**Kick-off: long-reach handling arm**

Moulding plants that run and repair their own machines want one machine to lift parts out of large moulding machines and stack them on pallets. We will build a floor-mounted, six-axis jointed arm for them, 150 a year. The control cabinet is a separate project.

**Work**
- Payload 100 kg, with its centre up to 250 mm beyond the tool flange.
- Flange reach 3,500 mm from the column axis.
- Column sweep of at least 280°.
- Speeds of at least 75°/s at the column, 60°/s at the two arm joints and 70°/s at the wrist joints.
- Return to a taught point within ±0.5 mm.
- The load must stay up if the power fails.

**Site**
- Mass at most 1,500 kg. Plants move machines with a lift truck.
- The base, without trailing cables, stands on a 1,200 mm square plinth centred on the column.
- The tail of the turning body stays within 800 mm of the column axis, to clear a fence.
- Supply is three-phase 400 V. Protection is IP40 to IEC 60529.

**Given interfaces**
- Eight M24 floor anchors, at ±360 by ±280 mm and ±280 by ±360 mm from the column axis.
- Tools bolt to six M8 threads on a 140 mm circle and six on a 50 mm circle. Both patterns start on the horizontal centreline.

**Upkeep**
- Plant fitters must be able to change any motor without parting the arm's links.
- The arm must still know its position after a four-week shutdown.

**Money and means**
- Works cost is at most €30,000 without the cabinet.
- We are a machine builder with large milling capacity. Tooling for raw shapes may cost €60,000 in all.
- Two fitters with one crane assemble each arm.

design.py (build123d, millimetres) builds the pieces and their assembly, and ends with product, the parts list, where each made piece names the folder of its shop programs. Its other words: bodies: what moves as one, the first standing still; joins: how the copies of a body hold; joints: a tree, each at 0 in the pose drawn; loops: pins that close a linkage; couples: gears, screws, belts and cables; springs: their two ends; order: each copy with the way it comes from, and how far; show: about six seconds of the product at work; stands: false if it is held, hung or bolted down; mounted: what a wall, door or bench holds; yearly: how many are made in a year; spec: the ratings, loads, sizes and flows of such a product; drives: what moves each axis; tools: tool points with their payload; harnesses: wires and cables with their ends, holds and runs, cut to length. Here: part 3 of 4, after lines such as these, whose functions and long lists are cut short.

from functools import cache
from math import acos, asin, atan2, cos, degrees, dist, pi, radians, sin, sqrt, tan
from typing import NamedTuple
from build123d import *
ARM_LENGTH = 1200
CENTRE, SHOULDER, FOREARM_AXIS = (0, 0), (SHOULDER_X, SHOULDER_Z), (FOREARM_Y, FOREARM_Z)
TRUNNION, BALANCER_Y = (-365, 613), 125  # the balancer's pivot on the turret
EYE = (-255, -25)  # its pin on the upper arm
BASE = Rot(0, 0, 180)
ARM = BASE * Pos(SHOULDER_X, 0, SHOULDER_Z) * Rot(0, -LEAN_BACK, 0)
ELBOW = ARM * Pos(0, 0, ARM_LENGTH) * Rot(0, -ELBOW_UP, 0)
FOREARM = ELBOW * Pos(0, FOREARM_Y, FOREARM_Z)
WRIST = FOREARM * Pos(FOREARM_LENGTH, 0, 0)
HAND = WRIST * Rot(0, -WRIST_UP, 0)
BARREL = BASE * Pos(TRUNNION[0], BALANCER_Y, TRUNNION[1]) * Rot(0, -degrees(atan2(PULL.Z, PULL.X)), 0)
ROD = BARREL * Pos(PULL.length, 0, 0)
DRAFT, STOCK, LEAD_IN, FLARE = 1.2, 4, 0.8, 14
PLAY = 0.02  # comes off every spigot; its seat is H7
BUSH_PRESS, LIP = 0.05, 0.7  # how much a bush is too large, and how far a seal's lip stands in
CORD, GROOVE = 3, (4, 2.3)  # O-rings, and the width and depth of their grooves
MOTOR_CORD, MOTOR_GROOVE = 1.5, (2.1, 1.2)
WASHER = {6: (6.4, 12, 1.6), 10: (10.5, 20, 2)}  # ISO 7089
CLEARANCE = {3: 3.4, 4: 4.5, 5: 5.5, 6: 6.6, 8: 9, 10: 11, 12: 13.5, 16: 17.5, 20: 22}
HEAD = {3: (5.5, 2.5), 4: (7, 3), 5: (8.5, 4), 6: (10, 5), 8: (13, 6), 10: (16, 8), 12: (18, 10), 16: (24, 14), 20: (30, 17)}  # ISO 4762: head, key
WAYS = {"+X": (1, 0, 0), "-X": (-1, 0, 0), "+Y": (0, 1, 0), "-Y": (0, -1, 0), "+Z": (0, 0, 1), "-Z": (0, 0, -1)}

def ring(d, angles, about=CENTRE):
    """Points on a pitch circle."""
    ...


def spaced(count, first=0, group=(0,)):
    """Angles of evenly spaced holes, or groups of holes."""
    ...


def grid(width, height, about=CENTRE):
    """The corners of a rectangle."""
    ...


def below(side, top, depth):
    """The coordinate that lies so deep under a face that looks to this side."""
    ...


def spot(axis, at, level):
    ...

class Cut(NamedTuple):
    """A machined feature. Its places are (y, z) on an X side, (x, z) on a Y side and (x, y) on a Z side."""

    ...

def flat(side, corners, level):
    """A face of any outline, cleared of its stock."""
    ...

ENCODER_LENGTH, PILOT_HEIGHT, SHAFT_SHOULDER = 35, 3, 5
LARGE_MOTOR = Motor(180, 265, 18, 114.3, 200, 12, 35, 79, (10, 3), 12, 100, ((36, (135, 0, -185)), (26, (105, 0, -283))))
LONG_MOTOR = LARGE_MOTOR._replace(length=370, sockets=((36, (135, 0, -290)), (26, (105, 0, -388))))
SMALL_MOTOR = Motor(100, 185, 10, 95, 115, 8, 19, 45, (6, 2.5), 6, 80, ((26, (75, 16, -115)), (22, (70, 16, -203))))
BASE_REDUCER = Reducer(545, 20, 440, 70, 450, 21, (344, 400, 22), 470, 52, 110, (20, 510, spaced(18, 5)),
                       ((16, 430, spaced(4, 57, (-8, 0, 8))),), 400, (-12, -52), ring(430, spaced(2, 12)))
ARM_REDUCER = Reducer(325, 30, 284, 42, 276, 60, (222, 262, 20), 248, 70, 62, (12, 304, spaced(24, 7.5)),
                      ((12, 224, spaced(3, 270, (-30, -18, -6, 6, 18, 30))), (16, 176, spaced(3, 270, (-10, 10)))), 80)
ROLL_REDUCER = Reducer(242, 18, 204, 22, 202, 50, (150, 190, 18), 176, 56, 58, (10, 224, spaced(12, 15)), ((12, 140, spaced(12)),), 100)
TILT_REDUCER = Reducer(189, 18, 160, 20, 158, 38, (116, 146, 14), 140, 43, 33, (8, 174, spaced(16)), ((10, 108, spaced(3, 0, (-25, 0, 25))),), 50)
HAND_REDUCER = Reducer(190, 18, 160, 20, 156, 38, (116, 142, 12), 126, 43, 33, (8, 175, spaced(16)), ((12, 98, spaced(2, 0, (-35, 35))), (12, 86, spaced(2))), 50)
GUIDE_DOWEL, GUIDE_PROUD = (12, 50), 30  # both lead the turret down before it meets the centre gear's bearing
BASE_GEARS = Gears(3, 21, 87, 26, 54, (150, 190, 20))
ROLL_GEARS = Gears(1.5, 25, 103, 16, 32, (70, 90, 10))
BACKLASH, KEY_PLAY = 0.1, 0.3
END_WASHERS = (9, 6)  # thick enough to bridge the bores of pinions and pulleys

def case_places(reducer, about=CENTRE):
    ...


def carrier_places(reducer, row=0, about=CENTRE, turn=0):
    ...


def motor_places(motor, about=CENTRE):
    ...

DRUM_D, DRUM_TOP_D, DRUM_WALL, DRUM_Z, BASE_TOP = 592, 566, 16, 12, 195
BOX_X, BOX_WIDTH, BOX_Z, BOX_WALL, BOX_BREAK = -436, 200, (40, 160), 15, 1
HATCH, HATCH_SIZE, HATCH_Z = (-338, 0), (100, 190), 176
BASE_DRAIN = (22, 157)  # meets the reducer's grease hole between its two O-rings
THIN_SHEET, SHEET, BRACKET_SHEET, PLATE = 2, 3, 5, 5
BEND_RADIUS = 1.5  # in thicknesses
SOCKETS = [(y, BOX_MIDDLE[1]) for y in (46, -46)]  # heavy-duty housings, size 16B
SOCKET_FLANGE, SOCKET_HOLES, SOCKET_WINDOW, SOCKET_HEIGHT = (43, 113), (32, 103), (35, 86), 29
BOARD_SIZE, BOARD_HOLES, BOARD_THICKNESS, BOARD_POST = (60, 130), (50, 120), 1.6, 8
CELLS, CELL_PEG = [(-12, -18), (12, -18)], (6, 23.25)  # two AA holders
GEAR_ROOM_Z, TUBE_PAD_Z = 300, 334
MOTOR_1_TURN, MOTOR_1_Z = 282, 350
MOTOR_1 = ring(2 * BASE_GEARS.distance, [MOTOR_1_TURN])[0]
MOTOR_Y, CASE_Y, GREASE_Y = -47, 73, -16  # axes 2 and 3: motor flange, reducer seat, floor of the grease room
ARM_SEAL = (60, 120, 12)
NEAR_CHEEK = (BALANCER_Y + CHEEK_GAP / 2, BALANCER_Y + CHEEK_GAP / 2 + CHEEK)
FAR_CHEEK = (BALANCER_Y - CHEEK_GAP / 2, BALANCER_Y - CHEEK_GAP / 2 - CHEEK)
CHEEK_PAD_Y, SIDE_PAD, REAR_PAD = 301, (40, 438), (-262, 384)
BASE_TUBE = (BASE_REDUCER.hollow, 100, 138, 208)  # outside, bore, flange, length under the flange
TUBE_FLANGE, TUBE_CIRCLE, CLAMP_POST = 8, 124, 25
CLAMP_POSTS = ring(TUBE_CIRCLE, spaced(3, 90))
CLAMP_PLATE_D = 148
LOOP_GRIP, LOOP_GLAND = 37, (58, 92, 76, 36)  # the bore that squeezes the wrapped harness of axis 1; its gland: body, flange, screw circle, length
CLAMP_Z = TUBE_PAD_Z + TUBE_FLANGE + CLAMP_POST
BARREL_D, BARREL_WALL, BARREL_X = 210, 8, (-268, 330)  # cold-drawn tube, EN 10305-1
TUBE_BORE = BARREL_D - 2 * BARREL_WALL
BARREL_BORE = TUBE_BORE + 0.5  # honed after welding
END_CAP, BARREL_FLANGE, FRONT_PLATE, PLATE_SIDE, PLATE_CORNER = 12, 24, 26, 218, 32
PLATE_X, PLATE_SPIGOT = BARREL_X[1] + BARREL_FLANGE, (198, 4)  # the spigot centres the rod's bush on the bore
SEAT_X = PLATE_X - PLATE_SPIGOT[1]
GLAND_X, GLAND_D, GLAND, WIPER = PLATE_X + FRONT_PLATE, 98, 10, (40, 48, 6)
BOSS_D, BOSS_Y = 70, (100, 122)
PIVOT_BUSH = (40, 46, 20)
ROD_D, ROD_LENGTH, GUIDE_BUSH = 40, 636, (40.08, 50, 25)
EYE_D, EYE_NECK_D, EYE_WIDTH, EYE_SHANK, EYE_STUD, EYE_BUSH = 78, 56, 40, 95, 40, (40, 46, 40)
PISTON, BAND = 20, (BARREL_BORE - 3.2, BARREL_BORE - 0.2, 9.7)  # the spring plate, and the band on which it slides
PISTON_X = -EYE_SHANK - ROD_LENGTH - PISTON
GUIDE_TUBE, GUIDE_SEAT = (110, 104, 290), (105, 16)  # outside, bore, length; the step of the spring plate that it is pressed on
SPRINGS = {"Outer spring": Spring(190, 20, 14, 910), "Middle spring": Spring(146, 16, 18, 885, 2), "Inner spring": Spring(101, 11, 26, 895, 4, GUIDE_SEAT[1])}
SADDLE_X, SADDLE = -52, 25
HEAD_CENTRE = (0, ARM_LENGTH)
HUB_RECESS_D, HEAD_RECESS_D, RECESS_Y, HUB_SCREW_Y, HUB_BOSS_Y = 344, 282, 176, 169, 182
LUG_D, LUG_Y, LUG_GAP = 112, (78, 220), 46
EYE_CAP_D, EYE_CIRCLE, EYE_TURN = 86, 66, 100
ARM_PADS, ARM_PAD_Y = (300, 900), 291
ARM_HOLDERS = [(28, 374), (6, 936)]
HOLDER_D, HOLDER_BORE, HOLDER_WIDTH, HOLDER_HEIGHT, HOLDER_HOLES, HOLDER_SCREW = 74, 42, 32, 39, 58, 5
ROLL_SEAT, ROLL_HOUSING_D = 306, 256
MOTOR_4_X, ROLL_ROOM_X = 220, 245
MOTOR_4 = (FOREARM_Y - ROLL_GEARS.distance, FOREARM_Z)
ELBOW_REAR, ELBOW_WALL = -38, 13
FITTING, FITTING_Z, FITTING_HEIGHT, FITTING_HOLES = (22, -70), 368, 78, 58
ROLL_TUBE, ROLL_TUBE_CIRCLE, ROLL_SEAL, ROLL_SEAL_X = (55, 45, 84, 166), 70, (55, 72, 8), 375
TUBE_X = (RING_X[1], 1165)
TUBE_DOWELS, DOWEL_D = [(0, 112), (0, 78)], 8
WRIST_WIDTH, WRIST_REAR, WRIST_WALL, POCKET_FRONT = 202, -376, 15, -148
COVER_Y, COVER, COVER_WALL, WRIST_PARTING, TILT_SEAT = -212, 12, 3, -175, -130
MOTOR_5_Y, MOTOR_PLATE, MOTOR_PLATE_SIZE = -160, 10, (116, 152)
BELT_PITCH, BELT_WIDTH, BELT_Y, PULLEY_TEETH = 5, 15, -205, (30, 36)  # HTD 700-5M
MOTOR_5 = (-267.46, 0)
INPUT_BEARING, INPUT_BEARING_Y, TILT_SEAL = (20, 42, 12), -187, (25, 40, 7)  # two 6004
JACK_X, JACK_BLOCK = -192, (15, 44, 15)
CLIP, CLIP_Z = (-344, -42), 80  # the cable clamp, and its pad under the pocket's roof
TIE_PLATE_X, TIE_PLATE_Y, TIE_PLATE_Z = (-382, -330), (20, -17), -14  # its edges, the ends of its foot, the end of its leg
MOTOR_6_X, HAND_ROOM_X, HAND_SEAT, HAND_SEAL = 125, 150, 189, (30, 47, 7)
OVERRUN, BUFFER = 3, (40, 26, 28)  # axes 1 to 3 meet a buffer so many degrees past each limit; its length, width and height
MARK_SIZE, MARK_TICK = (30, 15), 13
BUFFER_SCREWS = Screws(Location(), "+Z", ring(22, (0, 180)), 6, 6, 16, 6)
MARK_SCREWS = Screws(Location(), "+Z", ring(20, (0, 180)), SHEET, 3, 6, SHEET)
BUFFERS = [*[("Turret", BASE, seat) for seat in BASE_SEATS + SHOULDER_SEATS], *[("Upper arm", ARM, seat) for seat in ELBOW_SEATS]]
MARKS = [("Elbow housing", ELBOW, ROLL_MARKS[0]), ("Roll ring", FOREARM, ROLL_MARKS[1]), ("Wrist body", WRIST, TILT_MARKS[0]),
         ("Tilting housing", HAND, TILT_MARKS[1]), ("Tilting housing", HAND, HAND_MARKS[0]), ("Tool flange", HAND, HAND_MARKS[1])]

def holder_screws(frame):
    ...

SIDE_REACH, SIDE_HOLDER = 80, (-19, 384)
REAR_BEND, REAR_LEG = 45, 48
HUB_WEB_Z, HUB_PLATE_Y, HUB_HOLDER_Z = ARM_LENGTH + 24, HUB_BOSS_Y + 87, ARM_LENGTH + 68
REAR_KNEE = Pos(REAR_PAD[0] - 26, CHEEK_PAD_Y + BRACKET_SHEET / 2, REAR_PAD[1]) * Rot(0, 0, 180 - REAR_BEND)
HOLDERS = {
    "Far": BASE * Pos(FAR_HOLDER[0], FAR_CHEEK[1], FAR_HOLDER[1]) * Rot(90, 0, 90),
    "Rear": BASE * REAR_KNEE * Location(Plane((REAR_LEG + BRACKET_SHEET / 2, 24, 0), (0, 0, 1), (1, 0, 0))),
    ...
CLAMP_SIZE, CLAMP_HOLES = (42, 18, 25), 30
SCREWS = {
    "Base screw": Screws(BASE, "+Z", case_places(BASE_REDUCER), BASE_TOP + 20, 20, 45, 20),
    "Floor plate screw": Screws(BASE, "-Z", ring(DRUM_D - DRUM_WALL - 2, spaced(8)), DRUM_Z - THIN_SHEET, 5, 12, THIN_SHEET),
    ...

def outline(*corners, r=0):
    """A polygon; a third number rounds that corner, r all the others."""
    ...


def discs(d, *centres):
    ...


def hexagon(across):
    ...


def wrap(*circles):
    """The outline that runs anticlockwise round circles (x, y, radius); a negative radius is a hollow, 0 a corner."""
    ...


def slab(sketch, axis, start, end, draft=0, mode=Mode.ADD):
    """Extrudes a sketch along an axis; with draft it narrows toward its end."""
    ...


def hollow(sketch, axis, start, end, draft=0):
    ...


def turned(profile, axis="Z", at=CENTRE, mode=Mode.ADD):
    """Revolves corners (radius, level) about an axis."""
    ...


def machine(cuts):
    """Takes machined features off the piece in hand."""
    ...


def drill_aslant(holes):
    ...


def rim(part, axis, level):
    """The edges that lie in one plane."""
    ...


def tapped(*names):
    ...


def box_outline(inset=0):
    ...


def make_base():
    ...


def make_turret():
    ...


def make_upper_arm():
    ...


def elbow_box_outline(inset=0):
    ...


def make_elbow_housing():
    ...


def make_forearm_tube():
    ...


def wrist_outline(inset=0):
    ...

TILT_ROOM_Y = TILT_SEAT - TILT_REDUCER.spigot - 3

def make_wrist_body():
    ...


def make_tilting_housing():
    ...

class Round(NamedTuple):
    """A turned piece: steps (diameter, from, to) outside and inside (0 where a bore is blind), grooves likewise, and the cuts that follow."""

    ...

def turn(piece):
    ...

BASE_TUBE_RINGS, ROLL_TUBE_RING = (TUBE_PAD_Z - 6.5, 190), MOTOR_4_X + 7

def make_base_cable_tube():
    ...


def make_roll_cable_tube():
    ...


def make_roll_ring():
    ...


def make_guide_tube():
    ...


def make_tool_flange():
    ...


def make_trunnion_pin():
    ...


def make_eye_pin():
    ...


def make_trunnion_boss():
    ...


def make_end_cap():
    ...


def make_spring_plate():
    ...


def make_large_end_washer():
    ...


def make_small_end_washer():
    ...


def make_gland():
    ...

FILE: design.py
# ================================================================ pinions
def gear_outline(module, teeth):
    """Involute teeth of 20 degrees; one points along +x."""
    pitch = module * teeth / 2
    base, root, tip = pitch * cos(radians(20)), pitch - 1.25 * module, pitch + module

    def flank(radius, middle, hand):
        roll = acos(min(base / radius, 1))
        half = (pi * module / 2 - BACKLASH) / (2 * pitch) + tan(radians(20)) - radians(20) - tan(roll) + roll
        return ring(2 * radius, [middle + hand * degrees(half)])[0]

    start = max(base, root)
    with BuildSketch() as sketch:
        with BuildLine():
            for middle in spaced(teeth):
                for hand in (-1, 1):
                    ThreePointArc(*[flank(r, middle, hand) for r in (start, pitch, tip)])
                    if start > root:
                        Line(flank(root, middle, hand), flank(start, middle, hand))
                Line(flank(tip, middle, -1), flank(tip, middle, 1))
                Line(flank(root, middle, 1), flank(root, middle + 360 / teeth, -1))
        make_face()
    return sketch.sketch


def keyway(motor, play=0):
    width, height = motor.key
    return outline(*grid(motor.shaft / 2 + height + play, width - 0.02 * (not play), ((motor.shaft / 2 + height + play) / 2, 0)))


def pinion_blank(gears, motor):
    end = motor.shaft_length + 1
    return Round("Z", [(gears.hub_d, SHAFT_SHOULDER, end - gears.width), (gears.module * (gears.pinion + 2), end - gears.width, end)], [(motor.shaft, SHAFT_SHOULDER, end)])


def make_pinion(gears, motor):
    with BuildPart() as pinion:
        turn(pinion_blank(gears, motor))
        slab(gear_outline(gears.module, gears.pinion), "Z", 0, 100, mode=Mode.INTERSECT)
        hollow(keyway(motor, KEY_PLAY), "Z", 0, 100)
    return pinion.part


def make_base_pinion():
    return make_pinion(BASE_GEARS, LARGE_MOTOR)


def make_roll_pinion():
    return make_pinion(ROLL_GEARS, SMALL_MOTOR)


# ================================================================ balancer
BARREL_CUTS = [Cut("bore", side, [CENTRE], below(side, 0, -BARREL_D / 2), BARREL_D / 2 - BOSS_Y[0], BOSS_D) for side in ("+Y", "-Y")]  # blind seats


def barrel_tube():
    with BuildPart() as tube:
        slab(discs(BARREL_D), "X", *BARREL_X)
        hollow(discs(TUBE_BORE), "X", *BARREL_X)
    return tube.part


def make_barrel():
    with BuildPart() as barrel:
        add(barrel_tube())
        machine(BARREL_CUTS)
        hollow(discs(BARREL_BORE), "X", *BARREL_X)
    return barrel.part


def plate_outline():
    long, short = grid(PLATE_SIDE, PLATE_SIDE - 2 * PLATE_CORNER), grid(PLATE_SIDE - 2 * PLATE_CORNER, PLATE_SIDE)
    return outline(*sorted(long + short, key=lambda c: atan2(c[1], c[0])), r=20)


def plate_blank(start, end, bore):
    with BuildPart() as blank:
        slab(plate_outline(), "X", start, end)
        hollow(discs(bore), "X", start, end)
    return blank.part


FLANGE_BLANK, FRONT_BLANK = (BARREL_X[1], PLATE_X + 1, TUBE_BORE), (SEAT_X, GLAND_X, GUIDE_BUSH[1] - STOCK)
BARREL_FLANGE_CUTS = [flat("+X", grid(PLATE_SIDE + 4, PLATE_SIDE + 4), PLATE_X), Cut("seat", "+X", [CENTRE], PLATE_X, BARREL_FLANGE, PLATE_SPIGOT[0]),
                      SCREWS["Front plate screw"].tapped(BARREL_FLANGE + 3)]


def make_barrel_flange():
    with BuildPart() as flange:
        add(plate_blank(*FLANGE_BLANK))
        machine(BARREL_FLANGE_CUTS)
    return flange.part


FRONT_PLATE_CUTS = [Cut("pilot", "-X", [CENTRE], SEAT_X, PLATE_SPIGOT[1], PLATE_SPIGOT[0] - 2 * PLAY),
                    *[Cut("bore", "-X", [CENTRE], SEAT_X, spring.recess, spring.outside + 2) for spring in SPRINGS.values() if spring.recess],
                    Cut("seat", "-X", [CENTRE], PLATE_X, FRONT_PLATE + 1, GUIDE_BUSH[1]),
                    SCREWS["Front plate screw"].sunk(8), SCREWS["Front plate screw"].clear(), *tapped("Gland screw")]


def make_front_plate():
    with BuildPart() as plate:
        add(plate_blank(*FRONT_BLANK))
        machine(FRONT_PLATE_CUTS)
    return plate.part


SADDLE_TOP = BARREL_D / 2 + 14
SADDLE_CUTS = [Cut("tap", "+Z", ring(76, (90, 270), (SADDLE_X + SADDLE / 2, 0)), SADDLE_TOP, 11, 10)]  # for lifting eyes


def make_lifting_saddle():
    with BuildPart() as saddle:
        slab(outline((-52, 70), (52, 70), (52, SADDLE_TOP, 3), (-52, SADDLE_TOP, 3)), "X", SADDLE_X, SADDLE_X + SADDLE)
        hollow(discs(BARREL_D + 0.1), "X", SADDLE_X, SADDLE_X + SADDLE)
        machine(SADDLE_CUTS)
    return saddle.part


ROD_CUTS = [Cut("tap", "+X", [CENTRE], -EYE_SHANK, EYE_STUD + 6, 24), *tapped("Piston screw")]


def fitted_spring(name):
    spring = SPRINGS[name]
    return make_ring(spring.outside - 2 * spring.wire, spring.outside, spring.fitted)


def make_outer_spring():
    return fitted_spring("Outer spring")


def make_middle_spring():
    return fitted_spring("Middle spring")


def make_inner_spring():
    return fitted_spring("Inner spring")


def make_rod():
    with BuildPart() as rod:
        slab(discs(ROD_D), "X", PISTON_X + PISTON, -EYE_SHANK)
        machine(ROD_CUTS)
    return rod.part


EYE_NECK = Round("X", [(24, -EYE_SHANK - EYE_STUD, -EYE_SHANK), (EYE_NECK_D, -EYE_SHANK, 0)], grooves=[(19.6, -EYE_SHANK - 6, -EYE_SHANK)])
EYE_CUTS = [*[Cut("pocket", side, grid(124, EYE_D + 10, (-8, 0)), below(side, 0, -EYE_D / 2), (EYE_D - EYE_WIDTH) / 2, 22) for side in ("+Y", "-Y")],
            Cut("seat", "+Y", [CENTRE], EYE_WIDTH / 2, EYE_WIDTH + 1, EYE_BUSH[1])]


def rod_eye_blank():
    with BuildPart() as blank:
        turn(EYE_NECK)
        Sphere(EYE_D / 2, rotation=(90, 0, 0))
    return blank.part


def make_rod_eye():
    with BuildPart() as eye:
        add(rod_eye_blank())
        machine(EYE_CUTS)
    return eye.part


# ================================================================ sheet and plate
PANEL_CUTS = [SCREWS["Socket screw"].tapped(PLATE + 2)]


def make_socket_panel():
    with BuildPart() as panel:
        slab(box_outline(), "X", BOX_X - PLATE, BOX_X)
        for at in SOCKETS:
            hollow(outline(*grid(*SOCKET_WINDOW, at), r=2), "X", BOX_X - PLATE, BOX_X)
        machine([SCREWS["Panel screw"].clear(), *PANEL_CUTS])
    return panel.part


def make_floor_plate():
    """The harness lies on it in a loop that takes up the twist of axis 1"""
    with BuildPart() as plate:
        slab(discs(DRUM_D - 3), "Z", DRUM_Z - THIN_SHEET, DRUM_Z)
        machine([SCREWS["Floor plate screw"].clear()])
    return plate.part


def make_battery_lid():
    with BuildPart() as lid:
        slab(outline(*grid(*HATCH_SIZE, HATCH), r=10), "Z", HATCH_Z, HATCH_Z + SHEET)
        machine([SCREWS["Lid screw"].clear(), SCREWS["Post screw"].clear()])
    return lid.part


def make_battery_board():
    """Keeps the encoders' turn counts while the cabinet is off"""
    with BuildPart() as board:
        slab(outline(*grid(*BOARD_SIZE)), "Z", 0, BOARD_THICKNESS)
        hollow(discs(3.2, *grid(*BOARD_HOLES)), "Z", 0, BOARD_THICKNESS)
        hollow(discs(2.6, *[(x + hand * CELL_PEG[0], y + hand * CELL_PEG[1]) for x, y in CELLS for hand in (1, -1)]), "Z", 0, BOARD_THICKNESS)
    return board.part


CLAMP_PLATE_CUTS = [SCREWS["Loop gland screw"].tapped(PLATE + 2)]


def make_clamp_plate():
    with BuildPart() as plate:
        slab(discs(CLAMP_PLATE_D), "Z", CLAMP_Z, CLAMP_Z + PLATE)
        hollow(discs(LOOP_GLAND[0] + 0.5), "Z", CLAMP_Z, CLAMP_Z + PLATE)
        hollow(outline(*grid(LARGE_MOTOR.side + 8, LARGE_MOTOR.side + 8, MOTOR_1)), "Z", CLAMP_Z, CLAMP_Z + PLATE)  # clears motor 1
        machine([SCREWS["Clamp plate screw"].clear(), *CLAMP_PLATE_CUTS])
    return plate.part


def make_elbow_cover():
    with BuildPart() as cover:
        slab(elbow_box_outline(), "X", ELBOW_REAR - SHEET, ELBOW_REAR)
        machine([SCREWS["Elbow cover screw"].clear()])
    return cover.part


BELT_COVER_CUTS = [Cut("pocket", "+Y", ring(160, spaced(8, -67.5)[:4]) + ring(160, spaced(8, -67.5)[4:], (WRIST_REAR, 0)), COVER_Y, COVER - COVER_WALL, 22),
                   SCREWS["Belt cover screw"].sunk(COVER / 2, 16), SCREWS["Belt cover screw"].clear()]


def belt_cover_blank():
    with BuildPart() as blank:
        slab(wrist_outline(1), "Y", COVER_Y - COVER, COVER_Y)
    return blank.part


def make_belt_cover():
    with BuildPart() as cover:
        add(belt_cover_blank())
        machine(BELT_COVER_CUTS)
    return cover.part


def make_bearing_retainer():
    with BuildPart() as retainer:
        slab(discs(72), "Y", INPUT_BEARING_Y - SHEET, INPUT_BEARING_Y)
        hollow(discs(36), "Y", INPUT_BEARING_Y - SHEET, INPUT_BEARING_Y)
        machine([SCREWS["Retainer screw"].clear()])
    return retainer.part


MOTOR_PLATE_CUTS = [Cut("seat", "+Y", [MOTOR_5], MOTOR_5_Y, MOTOR_PLATE + 1, SMALL_MOTOR.pilot), SCREWS["Motor 5 screw"].tapped(MOTOR_PLATE + 3)]


def make_motor_plate():
    """Slides on its slots to tension the belt"""
    with BuildPart() as plate:
        slab(outline(*grid(*MOTOR_PLATE_SIZE, MOTOR_5), r=8), "Y", MOTOR_5_Y - MOTOR_PLATE, MOTOR_5_Y)
        for x, z in SCREWS["Motor plate screw"].at:
            hollow(wrap((x - 5, z, 3.7), (x + 2, z, 3.7)), "Y", MOTOR_5_Y - MOTOR_PLATE, MOTOR_5_Y)
        machine(MOTOR_PLATE_CUTS)
    return plate.part


JACK_AT = (MOTOR_5_Y - 6.5, 0)
JACK_CUTS = [SCREWS["Jack block screw"].clear(), Cut("tap", "+X", [JACK_AT], JACK_X + JACK_BLOCK[0] / 2, JACK_BLOCK[0] + 2, 6)]


def make_jack_block():
    with BuildPart() as block:
        slab(outline(*grid(*JACK_BLOCK[:2], (JACK_X, 0))), "Y", MOTOR_5_Y - JACK_BLOCK[2], MOTOR_5_Y)
        machine(JACK_CUTS)
    return block.part


def make_zero_mark():
    with BuildPart() as mark:
        slab(outline(*grid(*MARK_SIZE), r=1.5), "Z", 0, SHEET)
        machine([MARK_SCREWS.clear()])
        hollow(outline(*grid(0.2, MARK_TICK)), "Z", SHEET, SHEET - 0.3)  # the engraved tick
    return mark.part


def holder_taps(side, at, top, turn=0):
    return [Cut("tap", side, ring(HOLDER_HOLES, (turn, turn + 180), at), top, 8, HOLDER_SCREW)]


ARM_PLATE_CUTS = [holder_taps("+Y", at, ARM_PAD_Y + PLATE) for at in ARM_HOLDERS]


def make_arm_plate(k, screws):
    (x, z), pad = ARM_HOLDERS[k], ARM_PADS[k]
    with BuildPart() as plate:
        slab(wrap((-40, pad, 16), (40, pad, 16), (x + 31, z + 8, 9), (x - 31, z + 8, 9)), "Y", ARM_PAD_Y, ARM_PAD_Y + PLATE)
        machine([SCREWS[screws].clear(), *ARM_PLATE_CUTS[k]])
    return plate.part


def make_lower_plate():
    return make_arm_plate(0, "Lower plate screw")


def make_upper_plate():
    return make_arm_plate(1, "Upper plate screw")


def folded(path, thickness=BRACKET_SHEET):
    """The edge of a strip that is bent along a centre line."""
    points = [Vector(p) for p in path]
    ways = [(b - a).normalized() for a, b in zip(points, points[1:])]
    sides = []
    for hand in (1, -1):
        for point, before, after in list(zip(points, ways[:1] + ways, ways + ways[-1:]))[::hand]:
            corner = point + Vector(0, 0, hand).cross(before + after) * (thickness / 2 / (1 + before.dot(after)))
            bend = hand * before.cross(after).Z
            sides.append((corner.X, corner.Y, 0 if abs(bend) < 0.01 else thickness * (BEND_RADIUS + (bend < 0))))
    return outline(*sides)


HALF = BRACKET_SHEET / 2
SIDE_PATH = [(60, CHEEK_PAD_Y + HALF), (10, CHEEK_PAD_Y + HALF), (10, CHEEK_PAD_Y + SIDE_REACH - HALF), (-38, CHEEK_PAD_Y + SIDE_REACH - HALF)]
SIDE_Z, SIDE_STEP = (SIDE_HOLDER[1] - 40, SIDE_PAD[1] - 32, SIDE_PAD[1] + 32), -2
SIDE_BRACKET_CUTS = holder_taps("+Y", SIDE_HOLDER, CHEEK_PAD_Y + SIDE_REACH, 90)


def make_side_bracket():
    with BuildPart() as bracket:
        slab(folded(SIDE_PATH), "Z", SIDE_Z[0], SIDE_Z[2])
        hollow(outline((SIDE_STEP, 300), (70, 300), (70, SIDE_Z[1]), (SIDE_STEP, SIDE_Z[1])), "Y", 290, 400)
        machine([SCREWS["Side bracket screw"].clear(), *SIDE_BRACKET_CUTS])
    return bracket.part


REAR_PATH = [(REAR_PAD[0] + 16, CHEEK_PAD_Y + HALF), *[tuple((REAR_KNEE * Pos(p)).position)[:2] for p in (CENTRE, (REAR_LEG, 0), (REAR_LEG, 42))]]
REAR_BRACKET_TAPS = [(cut, BASE.inverse() * HOLDERS["Rear"]) for cut in holder_taps("+Z", CENTRE, 0)]


def make_rear_bracket():
    with BuildPart() as bracket:
        slab(folded(REAR_PATH), "Z", REAR_PAD[1] - HOLDER_D / 2, REAR_PAD[1] + HOLDER_D / 2)
        machine([SCREWS["Rear bracket screw"].clear()])
        drill_aslant(REAR_BRACKET_TAPS)
    return bracket.part


HUB_PATH = [(HUB_BOSS_Y + HALF, ARM_LENGTH - 38), (HUB_BOSS_Y + HALF, HUB_WEB_Z), (HUB_PLATE_Y - HALF, HUB_WEB_Z), (HUB_PLATE_Y - HALF, HUB_HOLDER_Z + 16)]

HUB_X, HUB_STEP = (60, 32, -24), HUB_WEB_Z + 16  # edges of the bracket's wide end and of its strip; where it widens
HUB_BRACKET_CUTS = [SCREWS["Hub plate screw"].tapped(BRACKET_SHEET + 2),
                    Cut("drill", "+Y", [(HOLDER_HOLES / 2, HUB_HOLDER_Z)], HUB_PLATE_Y, BRACKET_SHEET, HOLDER_SCREW + 2)]  # clears the tip of a holder's screw
HUB_PLATE_CUTS = holder_taps("+Y", (0, HUB_HOLDER_Z), HUB_PLATE_Y + PLATE)


def make_hub_bracket():
    with BuildPart() as bracket:
        slab(folded(HUB_PATH), "X", HUB_X[2], HUB_X[0])
        hollow(outline(*grid(200, 200, (HUB_PLATE_Y, HUB_STEP - 100))), "X", HUB_X[1], HUB_X[0])
        machine([SCREWS["Hub bracket screw"].clear(), *HUB_BRACKET_CUTS])
    return bracket.part


def make_hub_plate():
    with BuildPart() as plate:
        slab(outline(*grid(110, 48, (15, HUB_HOLDER_Z - 7)), r=6), "Y", HUB_PLATE_Y, HUB_PLATE_Y + PLATE)
        machine([SCREWS["Hub plate screw"].clear(), *HUB_PLATE_CUTS])
    return plate.part


TIE_PATH = [(TIE_PLATE_Y[0], CLIP_Z - SHEET / 2), (TIE_PLATE_Y[1], CLIP_Z - SHEET / 2), (TIE_PLATE_Y[1], TIE_PLATE_Z)]


def make_tie_plate():
    """Hangs in the wrist's pocket; cables and the user's hoses are tied to it."""
    with BuildPart() as plate:
        slab(folded(TIE_PATH, SHEET), "X", *TIE_PLATE_X)
        machine([SCREWS["Tie plate screw"].clear()])
    return plate.part


# ================================================================ bought: servo motors
def sleeve(bore, outside, start, end, mode=Mode.ADD):
    turned([(bore / 2, start), (outside / 2, start), (outside / 2, end), (bore / 2, end)], mode=mode)


def motor_inside(motor):
    """The stator's outside and bore, and where its stack begins and ends; the brake lies behind it."""
    return 0.78 * motor.side, 0.48 * motor.side, -0.68 * motor.length, -2 * motor.flange


def make_motor_housing(motor):
    notch = motor.circle / sqrt(8) - HEAD[motor.screw][0] / 2 - 3.5
    outside, _, _, front = motor_inside(motor)
    rear = -motor.length - ENCODER_LENGTH
    with BuildPart() as housing:
        slab(outline(*grid(motor.side, motor.side), r=motor.side / 12), "Z", -motor.length, 0)
        for corner in grid(2 * notch + 60, 2 * notch + 60):
            hollow(outline(*grid(60, 60, corner), r=motor.screw), "Z", -motor.length, -motor.flange)
        turned([(0, rear), (motor.encoder_d / 2, rear, 6), (motor.encoder_d / 2, -motor.length), (0, -motor.length)])
        slab(discs(motor.pilot - PLAY), "Z", 0, PILOT_HEIGHT)
        for d, (x, y, z) in motor.sockets:
            slab(outline(*grid(d + 4, d + 4, (y, z)), r=4), "X", 20, x - 18)
            slab(discs(d, (y, z)), "X", x - 18, x)
        hollow(discs(outside), "Z", 8 - motor.length, front + 6)
        hollow(discs(motor.encoder_d - 16), "Z", rear + 4, -motor.length)
        hollow(discs(motor.shaft + 5.1), "Z", -motor.length, PILOT_HEIGHT)
        hollow(discs(CLEARANCE[motor.screw], *motor_places(motor)), "Z", -motor.flange, 0)
    return housing.part


def make_motor_stator(motor):
    outside, bore, rear, front = motor_inside(motor)
    with BuildPart() as stator:
        sleeve(bore, outside, rear, front)
    return stator.part


def make_motor_brake(motor):
    outside, _, rear, _ = motor_inside(motor)
    with BuildPart() as brake:
        sleeve(motor.shaft + 6, outside - 8, 8 - motor.length, rear - 12)
    return brake.part


def make_motor_encoder(motor):
    with BuildPart() as encoder:
        sleeve(9.1, 56, -motor.length - 24, -motor.length)
    return encoder.part


def make_motor_rotor(motor):
    _, bore, rear, front = motor_inside(motor)
    with BuildPart() as rotor:
        turn(Round("Z", [(9, -motor.length - 20, 1 - motor.length), (motor.shaft + 5, 1 - motor.length, rear), (bore - 1.5, rear, front),
                         (motor.shaft + 5, front, SHAFT_SHOULDER), (motor.shaft - 0.02, SHAFT_SHOULDER, motor.shaft_length)]))
        slab(keyway(motor), "Z", SHAFT_SHOULDER + 4, motor.shaft_length - 2)
        hollow(discs(motor.end_screw), "Z", motor.shaft_length, motor.shaft_length - 3 * motor.end_screw)
    return rotor.part


# ================================================================ bought: reducers
def bearing_levels(reducer):
    """Where each of the two main bearings begins."""
    return 6 - reducer.spigot, min(reducer.nose - 8, reducer.face - 24) - reducer.bearing[2]


def collar_d(reducer):
    return round((2 * reducer.bearing[0] + reducer.bearing[1]) / 3)


def seal_sizes(reducer):
    return min(reducer.carrier_d - PLAY, reducer.bearing[1] - 14), reducer.bearing[1], 7


def make_reducer_case(reducer, drain=None):
    bore, outside, width = reducer.bearing
    rear, front = bearing_levels(reducer)
    pin_ring = (2 * outside + bore) / 3
    with BuildPart() as case:
        turn(Round("Z", [(reducer.spigot_d - PLAY, -reducer.spigot, 0), (reducer.flange_d, 0, reducer.flange), (reducer.nose_d - PLAY, reducer.flange, reducer.nose)],
                   [(outside, -reducer.spigot, rear + width), (pin_ring, rear + width, front), (outside, front, reducer.nose)]))
        hollow(discs(CLEARANCE[reducer.case_holes[0]], *case_places(reducer)), "Z", 0, reducer.flange)
        for z in reducer.case_rings:
            sleeve(reducer.spigot_d - 2 * GROOVE[1], reducer.spigot_d + 2, z - GROOVE[0] / 2, z + GROOVE[0] / 2, Mode.SUBTRACT)
        if drain:
            hollow(discs(6, drain), "X", 0, reducer.spigot_d)
    return case.part


def make_reducer_carrier(reducer, rooms=()):
    bore, _, width = reducer.bearing
    rear, front = bearing_levels(reducer)
    collar, neck = collar_d(reducer), seal_sizes(reducer)[0]
    steps = [(collar, rear - 4, rear), (bore, rear, front + width), (collar, front + width, front + width + 1), (neck, front + width + 1, reducer.face)]
    with BuildPart() as carrier:
        for d, start, end in [*steps, (reducer.carrier_d - PLAY, reducer.nose + 1, reducer.face)]:
            sleeve(reducer.hollow, d, start, end)
        chamfer(max(rim(carrier, "Z", reducer.face), key=lambda e: e.length), LEAD_IN)
        for row, (size, *_) in enumerate(reducer.carrier_holes):
            hollow(discs(size, *carrier_places(reducer, row)), "Z", reducer.face, reducer.face - 1.8 * size)
        sleeve(reducer.face_ring + CORD - GROOVE[0], reducer.face_ring + CORD + GROOVE[0], reducer.face - GROOVE[1], reducer.face, Mode.SUBTRACT)
        for room in rooms:
            sleeve(0, *room, Mode.SUBTRACT)
        for at in reducer.dowels:
            hollow(discs(GUIDE_DOWEL[0], at), "Z", reducer.face, reducer.face + GUIDE_PROUD - GUIDE_DOWEL[1])
    return carrier.part


# Levels in the reducer: the ends of a centre gear's hub, where its teeth begin, and its rooms in the carrier (diameter, from, to)
BASE_GEAR_HUB, BASE_TEETH_Z = (20, GEAR_ROOM_Z + BASE_GEARS.bearing[2] - BASE_TOP), MOTOR_1_Z - LARGE_MOTOR.shaft_length - 1 - BASE_TOP
ROLL_GEAR_HUB, ROLL_TEETH_Z = (ROLL_ROOM_X - ROLL_GEARS.bearing[2] - ROLL_SEAT, -2), MOTOR_4_X + SMALL_MOTOR.shaft_length + 1 - ROLL_GEARS.width - ROLL_SEAT
BASE_GEAR_ROOMS = [(BASE_GEARS.bearing[1] - relief, BASE_GEAR_HUB[0] - deeper, BASE_REDUCER.face) for relief, deeper in ((0, 0), (12, 2))]
ROLL_GEAR_ROOMS = [(ROLL_GEARS.bearing[1] - relief, -ROLL_REDUCER.spigot, ROLL_GEAR_HUB[1] + deeper) for relief, deeper in ((0, 0), (7, 1))]


def gear_bearing_levels(gears, hub):
    return hub[0], hub[1] - gears.bearing[2]


def make_centre_gear(gears, hub, teeth_from, bore):
    seat, _, width = gears.bearing
    with BuildPart() as gear:
        slab(gear_outline(gears.module, gears.wheel), "Z", teeth_from, teeth_from + gears.width)
        turn(Round("Z", [(seat, hub[0], hub[0] + width), (round(1.07 * seat), hub[0] + width, hub[1] - width), (seat, hub[1] - width, hub[1])]))
        hollow(discs(bore), "Z", *hub)
    return gear.part


def make_input_gear(motor, seal, screw_at):
    """Sits on the motor's shaft, drawn home by one long screw."""
    with BuildPart() as gear:
        turn(Round("Z", [(seal[0], SHAFT_SHOULDER, motor.shaft_length + 14), (0.66 * seal[0], motor.shaft_length + 14, screw_at)],
                   [(motor.shaft, SHAFT_SHOULDER, motor.shaft_length + 1), (CLEARANCE[motor.end_screw], motor.shaft_length + 1, screw_at)]))
        hollow(keyway(motor, KEY_PLAY), "Z", 0, motor.shaft_length + 1)
    return gear.part


def make_input_key():
    width, height = SMALL_MOTOR.key
    top, end = SMALL_MOTOR.shaft / 2 + height, SMALL_MOTOR.shaft_length - 1 - width / 2
    with BuildPart() as key:
        slab(wrap((0, end - 10, width / 2), (0, end, width / 2)), "X", top - width, top)
    return key.part


def make_input_shaft():
    """Of reducer 5; its end is like the motor's, so that the pulleys are held alike."""
    motor, outer = SMALL_MOTOR, MOTOR_5_Y - INPUT_BEARING_Y
    inner = outer - 2 * INPUT_BEARING[2]
    with BuildPart() as gear:
        turn(Round("Z", [(20, -62, -22), (HAND_SEAL[0], -22, -9), (TILT_SEAL[0], -9, inner), (INPUT_BEARING[0], inner, outer - 0.5), (motor.shaft - 0.02, outer - 0.5, motor.shaft_length)]))
        add(make_input_key(), mode=Mode.SUBTRACT)
        hollow(discs(motor.end_screw), "Z", motor.shaft_length, motor.shaft_length - 3 * motor.end_screw)
    return gear.part


# ================================================================ bought: belt drive
PULLEY_R = [teeth * BELT_PITCH / (2 * pi) for teeth in PULLEY_TEETH]
BELT_LAND, BELT_BACK = 0.57, 1.2  # inside and outside the pitch line


def make_pulley(k, hub_from):
    radius, middle, end = PULLEY_R[k] - BELT_LAND, MOTOR_5_Y - BELT_Y, SMALL_MOTOR.shaft_length + 1
    low, high = middle - BELT_WIDTH / 2 - 1, middle + BELT_WIDTH / 2 + 1
    with BuildPart() as pulley:
        slab(discs(2 * radius), "Z", low, high)
        hollow(discs(3.1, *ring(2 * radius - 1.2, spaced(PULLEY_TEETH[k]))), "Z", low, high)
        for z in (low - 1.5, high):
            slab(discs(2 * radius + 5), "Z", z, z + 1.5)
        slab(discs(28), "Z", hub_from, low)
        hollow(discs(SMALL_MOTOR.shaft), "Z", 0, end)
        hollow(keyway(SMALL_MOTOR, KEY_PLAY), "Z", 0, end)
        hollow(discs(27), "Z", end, high + 2)
    return pulley.part


def make_belt():
    """Without its teeth"""
    with BuildPart() as belt:
        for grow, mode in ((BELT_BACK, Mode.ADD), (-BELT_LAND, Mode.SUBTRACT)):
            slab(wrap((*MOTOR_5, PULLEY_R[0] + grow), (*CENTRE, PULLEY_R[1] + grow)), "Y", BELT_Y - BELT_WIDTH / 2, BELT_Y + BELT_WIDTH / 2, mode=mode)
    return belt.part


# ================================================================ bought: standard parts
@cache
def make_screw(size, length):
    head, key = HEAD[size]
    with BuildPart() as screw:
        turned([(0, -length), (size / 2, -length), (size / 2, 0), (head / 2, 0), (head / 2, 0.9 * size), (head / 2 - 0.1 * size, size), (0, size)])
        hollow(hexagon(key), "Z", size, 0.45 * size)
    return screw.part


def make_grease_plug():
    with BuildPart() as plug:
        slab(discs(10), "Z", -5, 3)
        hollow(hexagon(5), "Z", 3, -1)
    return plug.part


def make_hexagon(across, height, bore=0, stud=(0, 0)):
    """A nut, bolt or standoff; a stud (thread, length) points down."""
    with BuildPart() as piece:
        slab(hexagon(across), "Z", 0, height)
        if bore:
            hollow(discs(bore), "Z", height, height / 2 if stud[0] else 0)
        if stud[0]:
            slab(discs(stud[0]), "Z", 0, -stud[1])
    return piece.part


@cache
def make_ring(bore, outside, width):
    """A washer, pin, band or fitted spring."""
    with BuildPart() as piece:
        sleeve(bore, outside, 0, width)
    return piece.part


def make_bush(bore, outside, width):
    """Outside as sold, bore as pressed in."""
    return make_ring(bore, outside + BUSH_PRESS, width)


def make_inner_ring(bore, outside, width):
    """With its row of balls or rollers as one ring"""
    with BuildPart() as race:
        sleeve(bore, 0.65 * bore + 0.35 * outside, 0, width)
        with Locations((0, 0, width / 2)):
            Torus((bore + outside) / 4, (outside - bore) / 7)
    return race.part


def make_outer_ring(bore, outside, width):
    with BuildPart() as race:
        sleeve(0.35 * bore + 0.65 * outside, outside, 0, width)
        with Locations((0, 0, width / 2)):
            Torus((bore + outside) / 4, (outside - bore) / 7 + 2 * PLAY, mode=Mode.SUBTRACT)
    return race.part


@cache
def make_lip_seal(bore, outside, width):
    """DIN 3760 A: the air side on z = 0, the lip as moulded. The rod's wiper has the same section"""
    section = [(0.93, 0), (1, 0.1), (1, 1), (0.75, 1), (0.72, 0.3), (0.35, 0.3), (0.35, 0.95), (0.15, 0.95), (-0.11, 0.75), (-0.11, 0.68), (0.18, 0.3), (0.2, 0)]
    with BuildPart() as seal:
        turned([(bore / 2 + max(u * (outside - bore) / 2, -LIP), v * width) for u, v in section])
    return seal.part


@cache
def make_o_ring(bore, cord=CORD):
    with BuildPart() as seal:
        Torus((bore + cord) / 2, cord / 2)
    return seal.part


def make_grommet(bore, hole, wall):
    """A split rubber cable bush with a lip on each side of the wall."""
    with BuildPart() as grommet:
        turned([(bore / 2, -3), (hole / 2 + 2, -3), (hole / 2 + 2, 0), (hole / 2, 0), (hole / 2, wall), (hole / 2 + 4, wall), (hole / 2 + 4, wall + 4), (bore / 2, wall + 4)])
    return grommet.part


def make_conduit_holder(bore):
    """Its two halves as one"""
    half, fixing = HOLDER_D / 2, holder_screws(None)
    with BuildPart() as holder:
        slab(wrap((-half, 0, 0), (half, 0, 0), (0, HOLDER_HEIGHT, half)), "Y", -HOLDER_WIDTH / 2, HOLDER_WIDTH / 2)
        hollow(discs(bore, (0, HOLDER_HEIGHT)), "Y", -half, half)
        chamfer(holder.edges().filter_by(GeomType.CIRCLE).group_by(SortBy.RADIUS)[0], 2)
        machine([fixing.clear(), fixing.sunk(HOLDER_D, 11)])
    return holder.part


def make_loop_gland():
    """Its two halves and their rubber insert as one"""
    body, flange, _, length = LOOP_GLAND
    top = SCREWS["Loop gland screw"].top
    with BuildPart() as gland:
        turn(Round("Z", [(body, top - length, CLAMP_Z + PLATE), (flange, CLAMP_Z + PLATE, top)], [(LOOP_GRIP, top - length, top)], [], [SCREWS["Loop gland screw"].clear()]))
    return gland.part


def make_mouth_bush(bore, hole):
    """A bush with a rounded lip that is pushed into the mouth of a cable tube."""
    with BuildPart() as bush:
        turned([(bore / 2, -16), (hole / 2 - LEAD_IN, -16), ((hole + BUSH_PRESS) / 2, -13), ((hole + BUSH_PRESS) / 2, 0), (hole / 2 + 4, 0), (hole / 2 + 4, 6, 2), (bore / 2, 6, 5)])
    return bush.part


def make_cable_clamp(bore):
    """Its two halves as one"""
    length, width, height = CLAMP_SIZE
    with BuildPart() as clamp:
        slab(outline(*grid(length, width), r=3), "Z", 0, height)
        hollow(discs(bore, (0, height / 2)), "Y", -width, width)
        hollow(discs(CLEARANCE[5], *ring(CLAMP_HOLES, (0, 180))), "Z", 0, height)
    return clamp.part


def make_buffer():
    length, width, height = BUFFER
    with BuildPart() as buffer:
        slab(outline(*grid(length, width), r=3), "Z", 0, height)
        fillet(rim(buffer, "Z", height), 2)
        machine([BUFFER_SCREWS.clear(), BUFFER_SCREWS.sunk(height, 11)])
    return buffer.part


def make_conduit_fitting():
    with BuildPart() as fitting:
        slab(outline(*grid(70, 70), r=6), "Z", 0, 5)
        turned([(0, 5), (26, 5), (26, 36), (33, 38), (33, FITTING_HEIGHT, 4), (0, FITTING_HEIGHT)])
        hollow(discs(HOLDER_BORE), "Z", 0, FITTING_HEIGHT)
        hollow(discs(CLEARANCE[5], *grid(FITTING_HOLES, FITTING_HOLES)), "Z", 0, 5)
    return fitting.part


def make_socket():
    with BuildPart() as socket:
        slab(outline(*grid(*SOCKET_FLANGE), r=4), "Z", 0, 5)
        slab(outline(*grid(SOCKET_FLANGE[0], 93), r=6), "Z", 5, SOCKET_HEIGHT)
        slab(outline(*grid(SOCKET_WINDOW[0] - 1, SOCKET_WINDOW[1] - 1), r=3), "Z", 0, -5)
        hollow(outline(*grid(*SOCKET_WINDOW), r=3), "Z", SOCKET_HEIGHT, SOCKET_HEIGHT - 8)
        hollow(discs(CLEARANCE[4], *grid(*SOCKET_HOLES)), "Z", 0, 5)
    return socket.part


def make_socket_lever():
    half = SOCKET_FLANGE[0] / 2
    with BuildPart() as lever:
        slab(wrap((0, 17, 8), (0, 56, 18)), "X", -half - 2, half + 2)
        hollow(outline(*grid(60, 68, (0, 34))), "X", -half, half)
    return lever.part


# ================================================================ places
def mount(frame, side, at, level, turn=0):
    """A place on a link: z toward that side, x turned from the side's first coordinate."""
    return frame * Location(Plane(spot(side[1], at, level), spot(side[1], ring(2, [turn])[0], 0), WAYS[side]))


def screws(name):
    s = SCREWS[name]
    return [mount(s.frame, s.side, at, s.top) * make_screw(s.size, s.length) for at in s.at]


def washers(name):
    s = SCREWS[name]
    return [mount(s.frame, s.side, at, below(s.side, s.top, WASHER[s.size][2])) * make_ring(*WASHER[s.size]) for at in s.at]


def ledge_screws(fixing, places):
    return [place * Pos(*at, fixing.top) * make_screw(fixing.size, fixing.length) for place in places for at in fixing.at]


def each(piece, *places):
    return [place * piece for place in places]


def up(place, *heights):
    return [place * Pos(0, 0, height) for height in heights]


def case_rings(reducer, *places):
    return each(make_o_ring(reducer.spigot_d - 5), *[at for place in places for at in up(place, *reducer.case_rings)])


def face_rings(reducer, *places):
    return [place * Pos(0, 0, reducer.face - GROOVE[1] / 2) * make_o_ring(reducer.face_ring) for place in places]


M1 = mount(BASE, "-Z", MOTOR_1, MOTOR_1_Z, 180)
M2 = mount(BASE, "+Y", SHOULDER, MOTOR_Y, 180)
M3 = mount(ELBOW, "+Y", CENTRE, MOTOR_Y, 270)
M4 = mount(ELBOW, "+X", MOTOR_4, MOTOR_4_X)
M5 = mount(WRIST, "-Y", MOTOR_5, MOTOR_5_Y, 180)
M6 = mount(HAND, "+X", CENTRE, MOTOR_6_X)
PINION_1 = mount(BASE, "-Z", MOTOR_1, MOTOR_1_Z, MOTOR_1_TURN - 180)
INPUT_5 = mount(WRIST, "-Y", CENTRE, MOTOR_5_Y)
R1 = mount(BASE, "+Z", CENTRE, BASE_TOP)
R2 = mount(BASE, "+Y", SHOULDER, CASE_Y)
R3 = mount(ELBOW, "+Y", CENTRE, CASE_Y)
R4 = mount(FOREARM, "+X", CENTRE, ROLL_SEAT)
R5 = mount(WRIST, "+Y", CENTRE, TILT_SEAT)
R6 = mount(HAND, "+X", CENTRE, HAND_SEAT)
ARM_DRAW, HAND_DRAW = (164, 110), (90, 60)  # draw screws of the input gears: where the head bears, length
BOSSES = [mount(BARREL, side, CENTRE, 0) for side in ("+Y", "-Y")]
POWER_SOCKET, SIGNAL_SOCKET = [mount(BASE, "-X", at, BOX_X - PLATE) for at in SOCKETS]
BOARD = BASE * Pos(*HATCH, HATCH_Z - BOARD_POST) * Rot(180, 0, 0)
BUFFER_PLACES, MARK_PLACES = [[frame * seat.place for _, frame, seat in seats] for seats in (BUFFERS, MARKS)]
SPRING_SEAT = mount(ROD, "+X", CENTRE, PISTON_X)
JACK_TIP = MOTOR_5[0] + MOTOR_PLATE_SIZE[0] / 2
SMALL_END, LARGE_END = SMALL_MOTOR.shaft_length + 1, LARGE_MOTOR.shaft_length + 1

if __name__ == "__main__":
    assembly = Compound(children=[
        # castings
        BASE * make_base(),  # Base-1
        BASE * make_turret(),  # Turret-1
        ARM * make_upper_arm(),  # Upper arm-1
        ELBOW * make_elbow_housing(),  # Elbow housing-1
        FOREARM * make_forearm_tube(),  # Forearm tube-1
        WRIST * make_wrist_body(),  # Wrist body-1
        HAND * make_tilting_housing(),  # Tilting housing-1
        # connector box
        BASE * make_floor_plate(),  # Floor plate-1
        BASE * make_socket_panel(),  # Socket panel-1
        POWER_SOCKET * make_socket(),  # Power socket-1
        POWER_SOCKET * make_socket_lever(),  # Power socket lever-1
        SIGNAL_SOCKET * make_socket(),  # Signal socket-1
        SIGNAL_SOCKET * make_socket_lever(),  # Signal socket lever-1
        BASE * make_battery_lid(),  # Battery lid-1
        BOARD * make_battery_board(),  # Battery board-1
        *each(make_hexagon(5.5, BOARD_POST, 3), *[mount(BASE, "-Z", at, HATCH_Z) for at in SCREWS["Post screw"].at]),  # Board post
        # motors
        *each(make_motor_housing(LARGE_MOTOR), M1, M3),  # Large motor housing
        *each(make_motor_stator(LARGE_MOTOR), M1, M3),  # Large motor stator
        *each(make_motor_brake(LARGE_MOTOR), M1, M3),  # Large motor brake
        *each(make_motor_encoder(LARGE_MOTOR), M1, M3),  # Large motor encoder
        *each(make_motor_rotor(LARGE_MOTOR), PINION_1, M3),  # Large motor rotor
        M2 * make_motor_housing(LONG_MOTOR),  # Long motor housing-1
        M2 * make_motor_stator(LONG_MOTOR),  # Long motor stator-1
        M2 * make_motor_brake(LONG_MOTOR),  # Long motor brake-1
        M2 * make_motor_encoder(LONG_MOTOR),  # Long motor encoder-1
        M2 * make_motor_rotor(LONG_MOTOR),  # Long motor rotor-1
        *each(make_motor_housing(SMALL_MOTOR), M4, M5, M6),  # Small motor housing
        *each(make_motor_stator(SMALL_MOTOR), M4, M5, M6),  # Small motor stator
        *each(make_motor_brake(SMALL_MOTOR), M4, M5, M6),  # Small motor brake
        *each(make_motor_encoder(SMALL_MOTOR), M4, M5, M6),  # Small motor encoder
        *each(make_motor_rotor(SMALL_MOTOR), M4, M5, M6),  # Small motor rotor
        # axis 1
        R1 * make_reducer_case(BASE_REDUCER, (BASE_DRAIN[0], BASE_DRAIN[1] - BASE_TOP)),  # Base reducer case-1
        *case_rings(BASE_REDUCER, R1),  # Base reducer case O-ring
        *face_rings(BASE_REDUCER, R1),  # Base reducer face O-ring
        R1 * Pos(0, 0, -BASE_REDUCER.spigot) * make_lip_seal(collar_d(BASE_REDUCER), BASE_REDUCER.bearing[1], 6),  # Base reducer lower seal-1
        R1 * make_reducer_carrier(BASE_REDUCER, BASE_GEAR_ROOMS),  # Base reducer carrier-1
        *[R1 * Pos(*at, BASE_REDUCER.face + GUIDE_PROUD - GUIDE_DOWEL[1]) * make_ring(0, *GUIDE_DOWEL) for at in BASE_REDUCER.dowels],  # Guide dowel
        *each(make_outer_ring(*BASE_REDUCER.bearing), *up(R1, *bearing_levels(BASE_REDUCER))),  # Base reducer outer ring
        *each(make_inner_ring(*BASE_REDUCER.bearing), *up(R1, *bearing_levels(BASE_REDUCER))),  # Base reducer inner ring
        R1 * Pos(0, 0, BASE_REDUCER.nose) * Rot(180, 0, 0) * make_lip_seal(*seal_sizes(BASE_REDUCER)),  # Base reducer seal-1
        R1 * Rot(0, 0, MOTOR_1_TURN + 180) * make_centre_gear(BASE_GEARS, BASE_GEAR_HUB, BASE_TEETH_Z, BASE_TUBE[0] + 6),  # Base centre gear-1
        *each(make_outer_ring(*BASE_GEARS.bearing), *up(R1, *gear_bearing_levels(BASE_GEARS, BASE_GEAR_HUB))),  # Base gear bearing outer ring
        *each(make_inner_ring(*BASE_GEARS.bearing), *up(R1, *gear_bearing_levels(BASE_GEARS, BASE_GEAR_HUB))),  # Base gear bearing inner ring
        M1 * Pos(0, 0, MOTOR_GROOVE[1] / 2) * make_o_ring(int(LARGE_MOTOR.pilot), MOTOR_CORD),  # Motor 1 O-ring-1
        PINION_1 * make_base_pinion(),  # Base pinion-1
        PINION_1 * Pos(0, 0, LARGE_END) * make_large_end_washer(),  # Large end washer-1
        PINION_1 * Pos(0, 0, LARGE_END + END_WASHERS[0]) * make_screw(12, 30),  # Large end screw-1
        BASE * make_base_cable_tube(),  # Base cable tube-1
        *each(make_o_ring(BASE_TUBE[0] - 5), *up(BASE, *BASE_TUBE_RINGS)),  # Base tube O-ring
        # axes 2 and 3
        *each(make_reducer_case(ARM_REDUCER), R2, R3),  # Arm reducer case
        *case_rings(ARM_REDUCER, R2, R3),  # Arm reducer case O-ring
        *face_rings(ARM_REDUCER, R2, R3),  # Arm reducer face O-ring
        *each(make_reducer_carrier(ARM_REDUCER), mount(ARM, "+Y", CENTRE, CASE_Y, 180), mount(ARM, "+Y", HEAD_CENTRE, CASE_Y)),  # Arm reducer carrier
        *each(make_outer_ring(*ARM_REDUCER.bearing), *up(R2, *bearing_levels(ARM_REDUCER)), *up(R3, *bearing_levels(ARM_REDUCER))),  # Arm reducer outer ring
        *each(make_inner_ring(*ARM_REDUCER.bearing), *up(R2, *bearing_levels(ARM_REDUCER)), *up(R3, *bearing_levels(ARM_REDUCER))),  # Arm reducer inner ring
        *[r * Pos(0, 0, ARM_REDUCER.nose) * Rot(180, 0, 0) * make_lip_seal(*seal_sizes(ARM_REDUCER)) for r in (R2, R3)],  # Arm reducer seal
        *each(make_input_gear(LARGE_MOTOR, ARM_SEAL, ARM_DRAW[0]), M2, M3),  # Arm input gear
        *[m * Pos(0, 0, ARM_DRAW[0]) * make_screw(12, ARM_DRAW[1]) for m in (M2, M3)],  # Arm draw screw
        *[m * Pos(0, 0, GREASE_Y - ARM_SEAL[2] - MOTOR_Y) * make_lip_seal(*ARM_SEAL) for m in (M2, M3)],  # Arm input seal
        # axis 4
        R4 * make_reducer_case(ROLL_REDUCER),  # Roll reducer case-1
        *case_rings(ROLL_REDUCER, R4),  # Roll reducer case O-ring
        *face_rings(ROLL_REDUCER, R4),  # Roll reducer face O-ring
        R4 * make_reducer_carrier(ROLL_REDUCER, ROLL_GEAR_ROOMS),  # Roll reducer carrier-1
        *each(make_outer_ring(*ROLL_REDUCER.bearing), *up(R4, *bearing_levels(ROLL_REDUCER))),  # Roll reducer outer ring
        *each(make_inner_ring(*ROLL_REDUCER.bearing), *up(R4, *bearing_levels(ROLL_REDUCER))),  # Roll reducer inner ring
        R4 * Pos(0, 0, ROLL_REDUCER.nose) * Rot(180, 0, 0) * make_lip_seal(*seal_sizes(ROLL_REDUCER)),  # Roll reducer seal-1
        R4 * make_centre_gear(ROLL_GEARS, ROLL_GEAR_HUB, ROLL_TEETH_Z, ROLL_REDUCER.hollow),  # Roll centre gear-1
        *each(make_outer_ring(*ROLL_GEARS.bearing), *up(R4, *gear_bearing_levels(ROLL_GEARS, ROLL_GEAR_HUB))),  # Roll gear bearing outer ring
        *each(make_inner_ring(*ROLL_GEARS.bearing), *up(R4, *gear_bearing_levels(ROLL_GEARS, ROLL_GEAR_HUB))),  # Roll gear bearing inner ring
        M4 * Pos(0, 0, MOTOR_GROOVE[1] / 2) * make_o_ring(SMALL_MOTOR.pilot, MOTOR_CORD),  # Motor 4 O-ring-1
        M4 * make_roll_pinion(),  # Roll pinion-1
        *[p * Pos(0, 0, SMALL_END) * make_small_end_washer() for p in (M4, M5, INPUT_5)],  # Small end washer
        *[p * Pos(0, 0, SMALL_END + END_WASHERS[1]) * make_screw(6, 16) for p in (M4, M5, INPUT_5)],  # Small end screw
        FOREARM * make_roll_cable_tube(),  # Roll cable tube-1
        mount(FOREARM, "+X", CENTRE, ROLL_TUBE_RING) * make_o_ring(ROLL_TUBE[0] - 5),  # Roll tube O-ring-1
        FOREARM * make_roll_ring(),  # Roll ring-1
        mount(FOREARM, "-X", CENTRE, ROLL_SEAL_X + ROLL_SEAL[2]) * make_lip_seal(*ROLL_SEAL),  # Roll tube seal-1
        *each(make_ring(0, DOWEL_D, 20), mount(FOREARM, "+X", TUBE_DOWELS[0], TUBE_X[0] - 10), mount(FOREARM, "+X", TUBE_DOWELS[1], TUBE_X[1] - 10)),  # Dowel
        ELBOW * make_elbow_cover(),  # Elbow cover-1
        # axis 5
        R5 * make_reducer_case(TILT_REDUCER),  # Tilt reducer case-1
        *case_rings(TILT_REDUCER, R5),  # Tilt reducer case O-ring
        *face_rings(TILT_REDUCER, R5),  # Tilt reducer face O-ring
        mount(HAND, "+Y", CENTRE, TILT_SEAT, 90) * make_reducer_carrier(TILT_REDUCER),  # Tilt reducer carrier-1
        *each(make_outer_ring(*TILT_REDUCER.bearing), *up(R5, *bearing_levels(TILT_REDUCER))),  # Tilt reducer outer ring
        *each(make_inner_ring(*TILT_REDUCER.bearing), *up(R5, *bearing_levels(TILT_REDUCER))),  # Tilt reducer inner ring
        R5 * Pos(0, 0, TILT_REDUCER.nose) * Rot(180, 0, 0) * make_lip_seal(*seal_sizes(TILT_REDUCER)),  # Tilt reducer seal-1
        INPUT_5 * make_input_shaft(),  # Tilt input shaft-1
        INPUT_5 * make_input_key(),  # Input key-1
        *[mount(WRIST, "+Y", CENTRE, INPUT_BEARING_Y + k * INPUT_BEARING[2]) * make_outer_ring(*INPUT_BEARING) for k in (1, 0)],  # Input bearing outer ring
        *[mount(WRIST, "+Y", CENTRE, INPUT_BEARING_Y + k * INPUT_BEARING[2]) * make_inner_ring(*INPUT_BEARING) for k in (1, 0)],  # Input bearing inner ring
        mount(WRIST, "+Y", CENTRE, TILT_ROOM_Y - TILT_SEAL[2] - 0.5) * make_lip_seal(*TILT_SEAL),  # Tilt input seal-1
        WRIST * make_bearing_retainer(),  # Bearing retainer-1
        M5 * make_pulley(0, SHAFT_SHOULDER),  # Motor pulley-1
        INPUT_5 * make_pulley(1, MOTOR_5_Y - INPUT_BEARING_Y),  # Input pulley-1
        WRIST * make_belt(),  # Belt-1
        WRIST * make_motor_plate(),  # Motor plate-1
        WRIST * make_jack_block(),  # Jack block-1
        mount(WRIST, "+X", JACK_AT, JACK_TIP + 35, 30) * make_hexagon(10, 4, stud=(6, 35)),  # Jack screw-1
        mount(WRIST, "+X", JACK_AT, JACK_X + JACK_BLOCK[0] / 2, 30) * make_hexagon(10, 5.2, 6),  # Jack nut-1
        WRIST * make_belt_cover(),  # Belt cover-1
        # axis 6
        R6 * make_reducer_case(HAND_REDUCER),  # Hand reducer case-1
        *case_rings(HAND_REDUCER, R6),  # Hand reducer case O-ring
        *face_rings(HAND_REDUCER, R6),  # Hand reducer face O-ring
        R6 * make_reducer_carrier(HAND_REDUCER),  # Hand reducer carrier-1
        *each(make_outer_ring(*HAND_REDUCER.bearing), *up(R6, *bearing_levels(HAND_REDUCER))),  # Hand reducer outer ring
        *each(make_inner_ring(*HAND_REDUCER.bearing), *up(R6, *bearing_levels(HAND_REDUCER))),  # Hand reducer inner ring
        R6 * Pos(0, 0, HAND_REDUCER.nose) * Rot(180, 0, 0) * make_lip_seal(*seal_sizes(HAND_REDUCER)),  # Hand reducer seal-1
        M6 * make_input_gear(SMALL_MOTOR, HAND_SEAL, HAND_DRAW[0]),  # Hand input gear-1
        M6 * Pos(0, 0, HAND_DRAW[0]) * make_screw(6, HAND_DRAW[1]),  # Hand draw screw-1
        M6 * Pos(0, 0, 7) * make_lip_seal(*HAND_SEAL),  # Hand input seal-1
        HAND * make_tool_flange(),  # Tool flange-1
        # balancer
        BARREL * make_barrel(),  # Barrel-1
        BARREL * make_barrel_flange(),  # Barrel flange-1
        BARREL * make_end_cap(),  # End cap-1
        BARREL * make_lifting_saddle(),  # Lifting saddle-1
        *each(make_trunnion_boss(), *BOSSES),  # Trunnion boss
        *[b * Pos(0, 0, BOSS_Y[1] - PIVOT_BUSH[2]) * make_bush(*PIVOT_BUSH) for b in BOSSES],  # Pivot bush
        *each(make_trunnion_pin(), mount(BASE, "+Y", TRUNNION, NEAR_CHEEK[1]), mount(BASE, "-Y", TRUNNION, FAR_CHEEK[1])),  # Trunnion pin
        BARREL * make_front_plate(),  # Front plate-1
        mount(BARREL, "-X", CENTRE, GLAND_X) * make_bush(*GUIDE_BUSH),  # Guide bush-1
        mount(BARREL, "-X", CENTRE, GLAND_X + WIPER[2]) * make_lip_seal(*WIPER),  # Wiper-1
        BARREL * make_gland(),  # Gland-1
        ROD * make_rod(),  # Rod-1
        ROD * make_rod_eye(),  # Rod eye-1
        mount(ROD, "+Y", CENTRE, -EYE_WIDTH / 2) * make_bush(*EYE_BUSH),  # Eye bush-1
        mount(ARM, "+Y", EYE, LUG_Y[1], EYE_TURN) * make_eye_pin(),  # Eye pin-1
        SPRING_SEAT * make_spring_plate(),  # Spring plate-1
        SPRING_SEAT * Pos(0, 0, -(PISTON + BAND[2]) / 2) * make_ring(*BAND),  # Guide band-1
        SPRING_SEAT * make_outer_spring(),  # Outer spring-1
        SPRING_SEAT * make_middle_spring(),  # Middle spring-1
        SPRING_SEAT * make_guide_tube(),  # Guide tube-1

        SPRING_SEAT * Pos(0, 0, GUIDE_SEAT[1]) * make_inner_spring(),  # Inner spring-1
        # cable ways
        *each(make_hexagon(10, CLAMP_POST, 6, (6, 6)), *[mount(BASE, "+Z", at, CLAMP_Z - CLAMP_POST) for at in CLAMP_POSTS]),  # Clamp post
        BASE * make_clamp_plate(),  # Clamp plate-1
        BASE * make_loop_gland(),  # Loop gland-1
        mount(BASE, "-Z", CENTRE, TUBE_PAD_Z - BASE_TUBE[3]) * make_mouth_bush(BASE_TUBE[1] - 10, BASE_TUBE[1]),  # Mouth bush-1
